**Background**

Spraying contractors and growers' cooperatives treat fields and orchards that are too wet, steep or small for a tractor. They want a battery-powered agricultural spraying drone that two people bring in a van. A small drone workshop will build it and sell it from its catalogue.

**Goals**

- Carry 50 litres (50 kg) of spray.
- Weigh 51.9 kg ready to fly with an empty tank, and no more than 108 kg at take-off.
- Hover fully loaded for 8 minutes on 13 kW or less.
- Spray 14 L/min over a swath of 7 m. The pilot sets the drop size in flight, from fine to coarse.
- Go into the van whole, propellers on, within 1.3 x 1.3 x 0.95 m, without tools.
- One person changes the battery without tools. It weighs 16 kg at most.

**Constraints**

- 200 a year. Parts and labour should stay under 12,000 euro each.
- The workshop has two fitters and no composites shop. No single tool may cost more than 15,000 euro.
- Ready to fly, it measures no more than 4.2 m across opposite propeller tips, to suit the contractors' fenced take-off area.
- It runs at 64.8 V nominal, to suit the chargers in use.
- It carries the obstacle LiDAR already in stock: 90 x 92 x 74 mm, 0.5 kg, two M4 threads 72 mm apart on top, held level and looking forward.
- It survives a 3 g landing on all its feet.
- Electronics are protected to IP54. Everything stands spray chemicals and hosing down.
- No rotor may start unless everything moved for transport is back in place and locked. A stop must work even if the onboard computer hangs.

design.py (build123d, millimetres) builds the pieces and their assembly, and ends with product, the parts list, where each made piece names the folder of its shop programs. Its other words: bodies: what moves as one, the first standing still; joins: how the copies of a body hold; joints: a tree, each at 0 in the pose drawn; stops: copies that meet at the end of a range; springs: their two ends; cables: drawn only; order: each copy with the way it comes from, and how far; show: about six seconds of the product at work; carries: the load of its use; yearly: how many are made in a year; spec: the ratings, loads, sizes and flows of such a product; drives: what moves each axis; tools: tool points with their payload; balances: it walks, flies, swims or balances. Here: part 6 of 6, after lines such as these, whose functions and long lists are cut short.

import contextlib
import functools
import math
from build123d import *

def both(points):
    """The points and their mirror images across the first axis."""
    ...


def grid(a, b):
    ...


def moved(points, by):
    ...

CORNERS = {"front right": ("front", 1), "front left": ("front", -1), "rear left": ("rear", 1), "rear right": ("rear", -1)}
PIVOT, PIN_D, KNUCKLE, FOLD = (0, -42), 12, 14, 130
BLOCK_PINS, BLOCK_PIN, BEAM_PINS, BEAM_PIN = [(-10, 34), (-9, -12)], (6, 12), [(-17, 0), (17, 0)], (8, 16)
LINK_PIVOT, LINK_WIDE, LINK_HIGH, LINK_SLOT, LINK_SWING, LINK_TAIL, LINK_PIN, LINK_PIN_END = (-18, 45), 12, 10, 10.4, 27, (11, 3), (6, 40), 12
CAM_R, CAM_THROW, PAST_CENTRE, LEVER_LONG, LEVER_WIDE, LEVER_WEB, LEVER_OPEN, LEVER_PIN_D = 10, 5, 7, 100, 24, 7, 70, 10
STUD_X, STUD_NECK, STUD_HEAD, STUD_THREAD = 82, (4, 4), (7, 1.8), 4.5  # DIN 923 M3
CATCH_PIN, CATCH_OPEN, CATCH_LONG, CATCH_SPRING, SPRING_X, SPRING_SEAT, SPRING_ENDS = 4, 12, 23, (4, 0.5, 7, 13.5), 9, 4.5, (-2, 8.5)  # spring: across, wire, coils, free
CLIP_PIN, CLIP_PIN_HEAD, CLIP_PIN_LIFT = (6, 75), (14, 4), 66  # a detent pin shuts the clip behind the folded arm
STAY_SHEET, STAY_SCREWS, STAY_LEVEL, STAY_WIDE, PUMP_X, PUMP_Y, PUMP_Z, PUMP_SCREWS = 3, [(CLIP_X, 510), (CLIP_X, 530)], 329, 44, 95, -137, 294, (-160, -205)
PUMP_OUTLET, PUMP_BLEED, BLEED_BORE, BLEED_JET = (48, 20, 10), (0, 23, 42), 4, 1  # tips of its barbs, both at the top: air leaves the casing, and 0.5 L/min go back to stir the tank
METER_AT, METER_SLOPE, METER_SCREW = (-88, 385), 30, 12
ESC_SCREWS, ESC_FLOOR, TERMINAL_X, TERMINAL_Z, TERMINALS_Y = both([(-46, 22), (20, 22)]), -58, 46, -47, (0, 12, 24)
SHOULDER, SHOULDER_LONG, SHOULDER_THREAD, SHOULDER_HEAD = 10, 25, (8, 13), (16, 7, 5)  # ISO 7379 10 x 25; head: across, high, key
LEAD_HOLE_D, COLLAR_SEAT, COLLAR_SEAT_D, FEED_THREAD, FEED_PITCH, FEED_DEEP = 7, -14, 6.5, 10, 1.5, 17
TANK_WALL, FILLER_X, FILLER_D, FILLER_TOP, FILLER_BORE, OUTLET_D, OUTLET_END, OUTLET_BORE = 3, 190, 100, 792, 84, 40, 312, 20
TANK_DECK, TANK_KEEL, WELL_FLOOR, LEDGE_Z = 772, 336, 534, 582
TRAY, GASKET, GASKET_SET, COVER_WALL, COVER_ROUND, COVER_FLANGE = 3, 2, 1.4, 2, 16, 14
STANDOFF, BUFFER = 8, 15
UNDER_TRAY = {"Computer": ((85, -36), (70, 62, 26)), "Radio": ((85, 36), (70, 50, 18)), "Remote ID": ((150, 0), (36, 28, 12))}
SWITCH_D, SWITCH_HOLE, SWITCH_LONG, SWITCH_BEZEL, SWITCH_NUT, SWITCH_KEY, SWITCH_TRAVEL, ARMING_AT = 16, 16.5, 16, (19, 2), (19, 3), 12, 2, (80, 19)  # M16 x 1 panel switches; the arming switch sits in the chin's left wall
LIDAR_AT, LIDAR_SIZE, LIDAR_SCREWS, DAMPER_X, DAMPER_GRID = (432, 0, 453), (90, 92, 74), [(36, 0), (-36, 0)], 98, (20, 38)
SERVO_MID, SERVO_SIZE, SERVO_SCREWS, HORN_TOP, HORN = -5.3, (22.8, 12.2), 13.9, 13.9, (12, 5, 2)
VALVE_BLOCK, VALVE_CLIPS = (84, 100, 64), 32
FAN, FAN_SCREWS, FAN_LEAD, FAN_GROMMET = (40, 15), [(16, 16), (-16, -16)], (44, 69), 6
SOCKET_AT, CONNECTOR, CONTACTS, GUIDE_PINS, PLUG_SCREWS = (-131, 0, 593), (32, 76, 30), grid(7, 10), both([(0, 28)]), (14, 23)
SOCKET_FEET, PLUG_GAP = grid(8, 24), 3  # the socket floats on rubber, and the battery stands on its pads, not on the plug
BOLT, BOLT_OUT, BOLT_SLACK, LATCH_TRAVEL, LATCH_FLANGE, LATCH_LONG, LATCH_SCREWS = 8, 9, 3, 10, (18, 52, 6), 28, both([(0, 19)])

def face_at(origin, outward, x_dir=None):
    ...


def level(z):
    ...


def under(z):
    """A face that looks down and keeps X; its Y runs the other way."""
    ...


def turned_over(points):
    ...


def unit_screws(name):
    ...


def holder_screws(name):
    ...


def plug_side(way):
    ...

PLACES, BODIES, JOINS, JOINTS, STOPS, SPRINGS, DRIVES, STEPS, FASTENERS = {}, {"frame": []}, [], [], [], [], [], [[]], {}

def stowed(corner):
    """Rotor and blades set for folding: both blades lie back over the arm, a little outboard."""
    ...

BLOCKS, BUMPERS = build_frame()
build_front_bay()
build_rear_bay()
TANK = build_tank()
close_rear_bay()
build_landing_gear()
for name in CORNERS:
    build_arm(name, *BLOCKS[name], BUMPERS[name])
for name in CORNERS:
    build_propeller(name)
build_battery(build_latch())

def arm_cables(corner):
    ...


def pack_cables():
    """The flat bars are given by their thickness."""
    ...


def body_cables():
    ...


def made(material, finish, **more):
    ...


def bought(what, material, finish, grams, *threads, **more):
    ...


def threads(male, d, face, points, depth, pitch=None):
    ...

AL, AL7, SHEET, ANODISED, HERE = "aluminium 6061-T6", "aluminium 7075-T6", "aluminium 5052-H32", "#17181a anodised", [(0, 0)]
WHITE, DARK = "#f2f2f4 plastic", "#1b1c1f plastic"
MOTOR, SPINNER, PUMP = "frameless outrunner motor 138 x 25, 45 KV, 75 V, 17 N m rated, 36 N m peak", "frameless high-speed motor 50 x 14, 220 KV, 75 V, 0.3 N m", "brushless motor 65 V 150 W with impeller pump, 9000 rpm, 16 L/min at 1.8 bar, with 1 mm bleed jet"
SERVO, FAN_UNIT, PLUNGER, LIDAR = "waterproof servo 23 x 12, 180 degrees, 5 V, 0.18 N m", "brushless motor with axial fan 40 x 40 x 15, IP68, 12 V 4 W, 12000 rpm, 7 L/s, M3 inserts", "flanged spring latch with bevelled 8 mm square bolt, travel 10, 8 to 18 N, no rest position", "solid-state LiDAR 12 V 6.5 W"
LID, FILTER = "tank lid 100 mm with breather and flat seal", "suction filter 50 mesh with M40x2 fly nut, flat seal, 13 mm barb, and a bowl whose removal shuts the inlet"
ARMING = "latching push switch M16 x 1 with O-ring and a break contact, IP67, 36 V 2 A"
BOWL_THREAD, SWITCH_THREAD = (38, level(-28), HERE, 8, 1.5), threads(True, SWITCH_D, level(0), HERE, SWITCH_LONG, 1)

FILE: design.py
MADE = {
    **{name: made(AL7, ANODISED) for name in ("Frame plate", "Side plate", "Blade clamp", "Blade hub", "Latch lever", "Latch link")},
    **{name: made(AL, ANODISED) for name in ("Corner block", "Arm socket", "Front leg socket", "Rear leg socket", "Front strut", "Rear strut", "Right loop", "Left loop",
                                             "Motor base", "Motor bell", "Atomizer barrel", "Atomizer cap", "Stalk")},
    **{name: made("aluminium 6063-T6", ANODISED) for name in ("Crossbeam", "Right beam", "Left beam", "Battery beam", "Motor mount")},
    **{name: made(SHEET, ANODISED) for name in ("Pump stay", "Tank clip", "Antenna bracket", "Sensor bracket", "LiDAR pedestal", "Box bracket", "Bearing cap")},
    **{name: made(SHEET, "aluminium") for name in ("Front tray", "Rear tray", "Battery base", "Battery guide")},
    **{name: made("stainless steel 420", "stainless steel") for name in ("Hinge pin", "Lever pin", "Motor shaft")},  # from tempered bar, QT800
    "Atomizer spindle": made("stainless steel 316", "stainless steel"),
    **{name: made("ASA", WHITE) for name in ("Front cover", "Chin cover", "Rear cover", "Tail fairing")},
    **{name: made("PA12", DARK) for name in ("Camera fork", "Camera cradle")},
    **{name: made("PA6-GF30", DARK) for name in ("Motor pod", "Stalk foot")},
    **{name: made("rubber EPDM", "black rubber") for name in ("Tank pad", "Clip pad", "Battery pad", "Cell pad")},
    **{name: made("foam", "black rubber") for name in ("Front gasket", "Rear gasket", "Lead seal", "Box gasket", "Lid gasket", "Chin gasket", "Hatch gasket")},
    **{name: made("FR4", "green") for name in ("Signal board", "Power board", "Spray board", "Battery board")},
    **{name: made("copper", "tin") for name in ("Bus bar", "Cell link", "End link")},
    "Light board": made("FR4", "black"),
    "Cable duct": made("PA6", DARK),
    **{name: made("PA6-GF30 V0", DARK) for name in ("Battery nose", "Bus block")},
    "Cell plate": made(AL7, "aluminium"),
    "Green lens": made("PC", "#58e070 plastic", folder="lens"),
    "Red lens": made("PC", "#f04858 plastic", folder="lens"),
    "Feed collar": made("acetal (POM)", DARK),
    "Spray disc": made("acetal (POM)", "#b8bcc0 plastic"),
    "Tank": made("HDPE", "#ececea plastic"),
    "Spray box": made("ASA", "#77787a plastic"),
    "Battery case": made("aluminium 6063-T6", "#d2d3d8 anodised"),
    "Battery lid": made("PC-ABS V0", DARK),
    "Battery handle": made("PA6-GF30", "#c8cacc plastic"),
    "Safety catch": made(AL7, ANODISED),
    "Cam saddle": made("phosphor bronze", "bronze"),
    "Catch spring": made("stainless steel 304", "stainless steel"),
    "Arm clip": made("acetal (POM)", DARK),
    "Tie bar": made(AL, "aluminium"),
    "Terminal panel": made("PC V0", "clear"),
    "Cooling fins": made("aluminium 3003-H14", "aluminium"),
    **{name: made(SHEET, "#d2d3d8 anodised") for name in ("Side cover", "Hatch cover")},
    "Fan grille": made(SHEET, ANODISED),
}
BOUGHT = {
    **{f"{side} arm tube": bought(f"carbon fibre tube 50 x 46, cut, chamfered and drilled, {side.lower()}", "carbon fibre composite", "#141517 plastic", 370) for side in ("Right", "Left")},
    "CCW blade": bought("folding propeller blade 56 x 20 CCW", "carbon fibre composite", "#141517 plastic", 260),
    "CW blade": bought("folding propeller blade 56 x 20 CW", "carbon fibre composite", "#141517 plastic", 260),
    "Blade washer": bought("PTFE washer 10.2 x 30 x 1", "PTFE", "white plastic", 1.4),
    "Blade screw": bought("shoulder screw 10 x 25, M8, ISO 7379, 12.9, zinc flake", "steel", "blackened steel", 29, threads(True, SHOULDER_THREAD[0], level(0), HERE, SHOULDER_THREAD[1])),
    "Stator core": bought(MOTOR, "laminated silicon steel", "steel", 930),
    "Stator windings": bought(MOTOR, "copper, varnished", "copper", 500),
    "Magnet ring": bought(MOTOR, "steel ring with neodymium magnets", "#17181a paint", 490),
    "Bell spacer": bought("spacer ring 17 x 22 x 4", "stainless steel", "stainless steel", 5),
    **{f"Bearing {size} {ring} ring": {"bought": f"BEARING {size}", "material": "stainless steel"} for size in (6003, 608) for ring in ("inner", "outer")},
    "Circlip 17": bought("shaft circlip DIN 471 17 x 1, groove 16.2 x 1.1", "stainless spring steel", "stainless steel", 0.9, flexible=True),
    "Circlip 12": bought("shaft circlip DIN 471 12 x 1, groove 11.5 x 1.1", "stainless spring steel", "stainless steel", 0.5, flexible=True),
    "Speed controller": bought("potted FOC speed controller 18S, 75 V, 60 A rated, 200 A peak, CAN, stops 0.1 s after its signal, with light output", "aluminium, potted", ANODISED, 280,
                               threads(False, 4, Plane.YZ.offset(TERMINAL_X), [(y, TERMINAL_Z) for y in TERMINALS_Y], 9)),
    "Ring lug M4": bought("ring terminal 10 mm2 M4", "copper", "tin", 3),
    "Ring lug M5": bought("ring terminal 10 mm2 M5", "copper", "tin", 3),
    "Feed lug": bought("cable lug 50 mm2 M6", "copper", "tin", 19),
    "Upright lug": bought("angled ring terminal 2.5 mm2 M4", "copper", "tin", 2),
    **{name: bought(f"bolt-on terminal fuse {amps} A 80 V DC, M4", "PA6-GF30 V0 with tinned copper", DARK, 5) for name, amps in (("Power fuse", 5), ("Spray fuse", 25))},
    "Hinge bush": bought("flanged composite bush 12 x 14 x 12, flange 20", "bronze with PTFE", "bronze", 5),
    "Hinge sensor": bought("flat inductive sensor 10 x 20 x 4.6, 1.5 mm on all metals, 12 V, NPN open collector, IP67", "PBT-GF30, potted", DARK, 4),
    "Fold stop": bought("rubber buffer 18 x 13 with M6 stud", "rubber", "black rubber", 7, threads(True, 6, level(0), HERE, 12)),
    "Tank stop": bought("rubber buffer 20 x 21 with M6 stud", "rubber EPDM", "black rubber", 11, threads(True, 6, level(0), HERE, 12)),
    "Clip pin": bought("detent pin 6 x 70 grip with sprung ball, on a lanyard", "stainless steel", "stainless steel", 21),
    "Catch stud": bought("shoulder screw DIN 923 M3 x 4", "stainless steel", "stainless steel", 1.2, threads(True, 3, level(0), HERE, STUD_THREAD)),
    "Disc springs": bought("stack of 16 disc springs DIN 2093 A 10 x 5.2 x 0.5, four packs of four, 9 free, 1100 N at 8.4", "stainless spring steel", "stainless steel", 3.6),
    "Atomizer stator": bought(SPINNER, "laminated silicon steel and copper", "copper", 112),
    "Atomizer rotor": bought(SPINNER, "steel ring with neodymium magnets", "nickel", 49),
    "Cap O-ring": bought("ORING 46.8x2", "rubber FKM", "black rubber", 0.9),
    "Lead plug": bought("cable sealing plug for a 7 mm hole and 4.5 mm cable", "rubber FKM", "black rubber", 0.5),
    **{f"{name} {bore}": bought(f"spray hose {bore} x {bore + 4} with ear clamp", material, finish, bore / 8)
       for bore in (BLEED_BORE, 8, 13) for name, material, finish in (("Hose tail", "rubber EPDM", "black rubber"), ("Ear clamp", "stainless steel", "stainless steel"))},
    "Slinger": bought("slinger washer for 8 mm shaft, 22 x 1.5", "rubber FKM", "black rubber", 0.9),
    "Shaft seal": bought("radial shaft seal 8 x 18 x 5 with stainless spring", "rubber FKM", "black rubber", 2),
    "Wave washer": bought("wave washer 17 x 21.7 x 0.25 for a 608 bearing, 2.4 free, 30 N at 1.2", "stainless spring steel", "stainless steel", 0.3, flexible=True),
    "Spacer": bought("spacer 4.3 x 8 x 20", "aluminium", ANODISED, 1.9),
    **{name: bought("spring pin ISO 8752 {} x {}".format(*size), "stainless spring steel", "stainless steel", grams)
       for name, size, grams in (("Disc pin", (3, 14), 0.7), ("Spring pin 6x12", BLOCK_PIN, 1.7), ("Spring pin 8x16", BEAM_PIN, 3.9))},
    "Stalk isolator": bought("rubber sleeve for 25 mm tube, 31 x 34", "rubber EPDM", "black rubber", 10),
    "Drip valve": bought("anti-drip check valve, elbow M10 to 8 mm barb", "PP", DARK, 12, threads(True, FEED_THREAD, Plane.YZ, HERE, FEED_DEEP, FEED_PITCH)),
    "Hose clip": bought("hose clip for 50 mm tube and 12 mm hose", "PA6", DARK, 4),
    "Tank lid": bought(LID, "PP", WHITE, 85, threads(False, FILLER_D, level(0), HERE, 16, 3)),
    "Filler neck": bought("spin-weld filler neck 100 x 3", "HDPE", "#ececea plastic", 52, threads(True, FILLER_D, level(FILLER_TOP - TANK_DECK), HERE, 16, 3)),
    "Outlet neck": bought("spin-weld nipple M40x2", "HDPE", "#ececea plastic", 25, threads(True, OUTLET_D, level(TANK_KEEL - OUTLET_END), HERE, 14, 2)),
    "Bleed nipple": bought("spin-weld nipple with 4 mm barb", "HDPE", "#ececea plastic", 2),
    "Filler strainer": bought("basket strainer 84 mm", "PP with stainless mesh", DARK, 35),
    "Filler seal": bought(LID, "rubber EPDM", "black rubber", 4),
    "Outlet seal": bought(FILTER, "rubber FKM", "black rubber", 2),
    "Outlet filter": bought(FILTER, "PP with stainless mesh", DARK, 34, threads(False, 10, Plane.YZ.offset(27), [(0, PUMP_Z - OUTLET_END)], 11, 1), threads(True, *BOWL_THREAD)),
    "Filter nut": bought(FILTER, "PP", DARK, 13, threads(False, OUTLET_D, level(11), HERE, 10.5, 2)),
    "Filter bowl": bought(FILTER, "PP", DARK, 17, threads(False, *BOWL_THREAD)),
    "Level sensor": bought("optical empty sensor M10x1, 5 V", "PPSU", DARK, 8, threads(True, 10, level(0), HERE, 10, 1)),
    "Pump housing": bought(PUMP, "PP, aluminium and copper", DARK, 380, threads(False, 4, face_at((0, STAY_LEVEL - STAY_SHEET - PUMP_Z, 0), (0, 1, 0), (1, 0, 0)), [(0, PUMP_Y - y) for y in PUMP_SCREWS], 8)),
    "Pump impeller": bought(PUMP, "PP with magnet rotor", "#d8d8d0 plastic", 110),
    "Flow meter": bought("flow meter 0.5 to 10 L/min, 5 V, 8 mm barbs", "PP", WHITE, 45, threads(False, 4, under(0), [(-METER_SCREW, 0), (METER_SCREW, 0)], 7)),
    "Valve block": bought("pair of solenoid section valves 12 V 4 W each, inlet 13 mm, outlets 8 mm", "PP", "#47464c plastic", 260, threads(False, 5, level(0), both([(17, VALVE_CLIPS)]), 10)),
    "P clip": bought("P clip 14 mm, M5", "stainless steel", "blackened steel", 6),
    "Flight controller": bought("flight controller with dual RTK receiver and barometer, sealed, two supply inputs, 12 V 4 W", "aluminium", "aluminium", 220),
    **{name: bought(what, "aluminium", ANODISED, grams, threads(False, 3, level(0), moved(unit_screws(name), [-v for v in UNDER_TRAY[name][0]]), 7))
       for name, what, grams in (("Computer", "single-board computer in a finned case, 12 V 7 W", 130), ("Radio", "control and long-range radio 2.4 GHz and 868 MHz with serial control port and stop output, 12 V 4 W", 70), ("Remote ID", "remote identification module 5 V", 15))},
    "RTK antenna": bought("helical RTK antenna with M6 stud", "ASA", DARK, 25, threads(True, 6, level(0), HERE, 12)),
    "Radio antenna": bought("dome antenna 868 MHz and 2.4 GHz with M6 stud", "ASA", DARK, 40, threads(True, 6, level(0), HERE, 11)),
    "LiDAR": bought(LIDAR, "aluminium", "#b4b3bc paint", 480, threads(False, 4, level(0), LIDAR_SCREWS, 8)),
    "LiDAR window": bought(LIDAR, "glass", "#101820 plastic", 15),
    "Camera": bought("wide-angle full HD camera 5 V", "aluminium", "#d8d8dc paint", 22),
    "Servo case": bought(SERVO, "PA6-GF30", DARK, 12.7),
    "Servo output": bought(SERVO, "brass", "brass", 0.7, threads(False, 2, level(HORN_TOP), HERE, 5)),
    "Rubber damper": bought("rubber buffer 15 x 15, M4 stud and thread", "rubber NR", "black rubber", 6, threads(True, 4, level(0), HERE, 12), threads(False, 4, level(BUFFER), HERE, 6)),
    "Coax grommet": bought("grommet 6 x 10, groove 8", "rubber EPDM", "black rubber", 0.5, flexible=True),
    **{name: bought("membrane cable entry for a 25 mm hole, IP66, pierced to suit", "rubber EPDM", "black rubber", 4, flexible=True)
       for name in ("Left box entry", "Right box entry", "Plus entry", "Minus entry")},
    **{name: bought("membrane cable entry for a 20 x 90 slot, IP66, pierced to suit", "rubber EPDM", "black rubber", 11, flexible=True) for name in ("Left front entry", "Right front entry", "Rear entry")},
    "Fan grommet": bought("sealing grommet for a 2 mm lead and a 6 mm hole, groove 3", "rubber EPDM", "black rubber", 0.3, flexible=True),
    "Arming switch": bought(ARMING, "PA6-GF30 with a stainless bezel", "stainless steel", 9, SWITCH_THREAD),
    "Arming key": bought(ARMING, "PA6-GF30", "#c0281e plastic", 1),
    "Power button": bought("piezo button M16 x 1 with O-ring and red and green ring light, IP68, 24 V", "aluminium, potted", ANODISED, 9, SWITCH_THREAD),
    "Switch nut": bought("panel nut M16 x 1", "brass", "nickel", 3, threads(False, SWITCH_D, level(SWITCH_NUT[1]), HERE, SWITCH_NUT[1], 1)),
    "Breather": bought("self-adhesive breather membrane 10 mm, IP67", "polyester", "white plastic", 0.1),
    "Tray grommet": bought("grommet 14 x 18, groove 3", "rubber EPDM", "black rubber", 1, flexible=True),
    **{name: bought(f"edge protection strip, groove 2.5, {long} long", "rubber EPDM", "black rubber", long / 100, flexible=True) for name, long in (("Slot edging", 200), ("Port edging", 105))},
    "Standoff": bought("hexagon standoff M3 x 8 with 3 mm stud", "brass", "nickel", 1.5, threads(True, 3, level(0), HERE, TRAY), threads(False, 3, level(STANDOFF), HERE, 6)),
    "Motor driver": bought("sensorless brushless driver 18S, 80 V 10 A, potted", "aluminium", ANODISED, 45),
    "Battery socket": bought("battery socket 400 A, 700 A for 30 s, with guide pins and data contacts", "PA6-GF30 V0 with gilt copper", "gold", 150, threads(False, 4, under(0), SOCKET_FEET, 13)),
    "Battery plug": bought("potted battery plug 400 A, 700 A for 30 s, with anti-spark contact and data contacts", "PA6-GF30 V0 with gilt copper", DARK, 130,
                           *(threads(False, 4, plug_side(w), [(z, 0) for z in PLUG_SCREWS], 6) for w in (1, -1))),
    **{name: bought(what, "PA6-GF30 V0 with tinned copper", DARK, grams, threads(False, 4, under(0), turned_over(holder_screws(name)), 9))
       for name, what, grams in (("Main fuse", "time-lag bolt-down fuse 400 A 120 V DC in an insulated holder", 60), ("Current shunt", "shunt 100 microohm 400 A in an insulated holder", 60),
                                 ("Contactor", "bistable DC contactor 80 V 300 A, 700 A for 30 s, set and reset coils 12 V 8 W", 190))},
    "Plunger body": bought(PLUNGER, "aluminium", ANODISED, 24, threads(False, 4, under(0), LATCH_SCREWS, LATCH_FLANGE[2])),
    "Plunger pin": bought(PLUNGER, "stainless steel bolt with a PA6 knob", "#85868c plastic", 26),
    "Window edging": bought("edge protection strip, groove 3, 170 long", "rubber EPDM", "black rubber", 3, flexible=True),
    "Pouch cell": bought("lithium-ion pouch cell 3.6 V 40 Ah", "aluminium laminate with tinned copper tabs", "aluminium", 530),
    "Cell spacer": bought("self-adhesive compression foam for pouch cells 168 x 146, 2 free, 15 kPa at 1.5, 60 kPa at 0.6", "foam", "black rubber", 8),
    "Cell thermistor": bought("NTC thermistor 10k, potted, with lead", "epoxy", DARK, 1),
    "Front foam": bought("foam block 5 x 140 x 200, squeezed by the case", "foam", "black rubber", 7),
    "Gap pad": bought("thermal gap pad 2 W/mK with an insulating slip film, 144 x 220, 1.8 free", "silicone", "#8890a0 rubber", 110),
    "Fan frame": bought(FAN_UNIT, "PBT-GF30", DARK, 16, threads(False, 3, level(FAN[1]), grid(*FAN_SCREWS[0]), FAN[1])),
    "Fan rotor": bought(FAN_UNIT, "PBT-GF30", "dark grey plastic", 10),
}


def every(values):
    return {f"{corner} {name}": value for corner in CORNERS for name, value in values.items()}


def spraying(turns):
    return {**every({"rotor": 360 * turns}), "rear left disc": 900 * turns, "rear right disc": 900 * turns, "pump": 720 * turns, "left fan": 720 * turns, "right fan": 720 * turns}


product = {
    "name": "Spraying drone",
    "yearly": 200,
    "pieces": {**{name: {"folder": name.lower().replace(" ", "_"), **piece} for name, piece in MADE.items()}, **BOUGHT,
               **{name: {"bought": size, "material": "stainless steel", "finish": "blackened steel"} for name, size in FASTENERS.items()}},
    "bodies": BODIES,
    "joins": JOINS,
    "joints": sorted(JOINTS, key=lambda j: (j["on"] != "frame", j["on"].endswith(("rotor", "lever")))),
    "stops": STOPS,
    "springs": SPRINGS,
    "drives": DRIVES,
    "tools": [{"on": TANK, "at": [60, 0, 580], "payload_kg": 50}],
    "balances": True,
    # Rail 64.8 V (75.6 V full), 200 A in a loaded hover, 610 A for 10 s at full thrust: cells, time-lag 400 A fuse, contactor, shunt, 63 mm2 bars,
    #   400 A plug and socket, 50 mm2 leads, bus bars. The battery's button has its board precharge the rail through 6.6 ohms and close the contactor.
    #   The board opens it on that button, on overcharge, heat or a flat cell, and after ten idle minutes; while the aircraft flies it only warns.
    #   Four rotor motors: each its speed controller, by a 10 mm2 pair from the bus bars and three phase leads.
    #   Pump, 3 A, and two atomizer motors, 9 A each at most: a 25 A fuse on the bar, a 2.5 mm2 pair to the spray board, then a fuse and a driver each.
    #   Power board: a 5 A fuse on the bar and a 1 mm2 pair.
    # Six rails 12 V, 1 A, each with its own fuse and converter on the power board, by a supply cable in each side beam to the signal board.
    #   Right cable: A, flight controller, 0.33 A; C, radio and stop relay, 0.35 A; E, LiDAR, 0.55 A.
    #   Left cable: B, the flight controller's second feed; D, computer, 0.6 A; F, hinge sensors, and the signal board's 5 V, 1 A for camera, servo and remote ID.
    # Spray board's own 12 V, 1 A and 5 V: section valves, two flow meters, empty sensor.
    # Lights: each speed controller's 12 V output. A hinge sensor's lead joins its arm's five-core signal cable there; the flight controller starts no rotor unless all four are shut.
    # Battery board's own 12 V, 1 A and 3.3 V: two fans, contactor coils, button, cell taps, four cell thermistors and shunt. Its data lines are isolated.
    # The pilot's commands go from the radio straight to the flight controller; the computer has only video and LiDAR. Antennas: coax to controller and radio.
    # No brakes or encoders. The radio's stop output and the arming switch each work a relay that shorts the CAN bus and the spray link: all drivers stop, whatever a computer does.
    # Bays, battery and spray box are sealed, with gaskets, membrane entries and a breather each; the boards are lacquered.
    "cables": [run for corner in CORNERS for run in arm_cables(corner)] + body_cables() + pack_cables(),
    "order": STEPS[0],
    "show": [{"move": {"arming": SWITCH_TRAVEL}, "seconds": 0.2},
             {"light": True, "move": {**spraying(1), "camera tilt": 90}, "seconds": 1.2},
             {"move": {**spraying(6), "camera tilt": 20}, "seconds": 3, "steady": True},
             {"move": {"arming": 0, **every({"catch": CATCH_OPEN, "clip pin": CLIP_PIN_LIFT})}, "seconds": 0.3},
             {"move": {**every({"lever": LEVER_OPEN}), **{name: value + 360 * 7 * name.endswith("rotor") for corner in CORNERS for name, value in stowed(corner).items() if name.endswith("rotor")}}, "seconds": 1},
             {"move": {**every({"link": LINK_SWING}), **{name: value for corner in CORNERS for name, value in stowed(corner).items() if "blade" in name}}, "seconds": 0.8},
             {"move": every({"fold": FOLD}), "seconds": 1.5},
             {"move": every({"clip pin": 0}), "seconds": 0.3}],
    "carries": [{"on": [TANK], "newtons": 490}],
    "spec": {"size": [None, None, 840], "grams": 51900, "volts": 64.8, "watts": 13000,  # with the battery, tank empty
             "loads": [{"on": "Blade hub-1", "newtons": 530, "way": [0, 0, 1]}]},  # a rotor's peak thrust
}
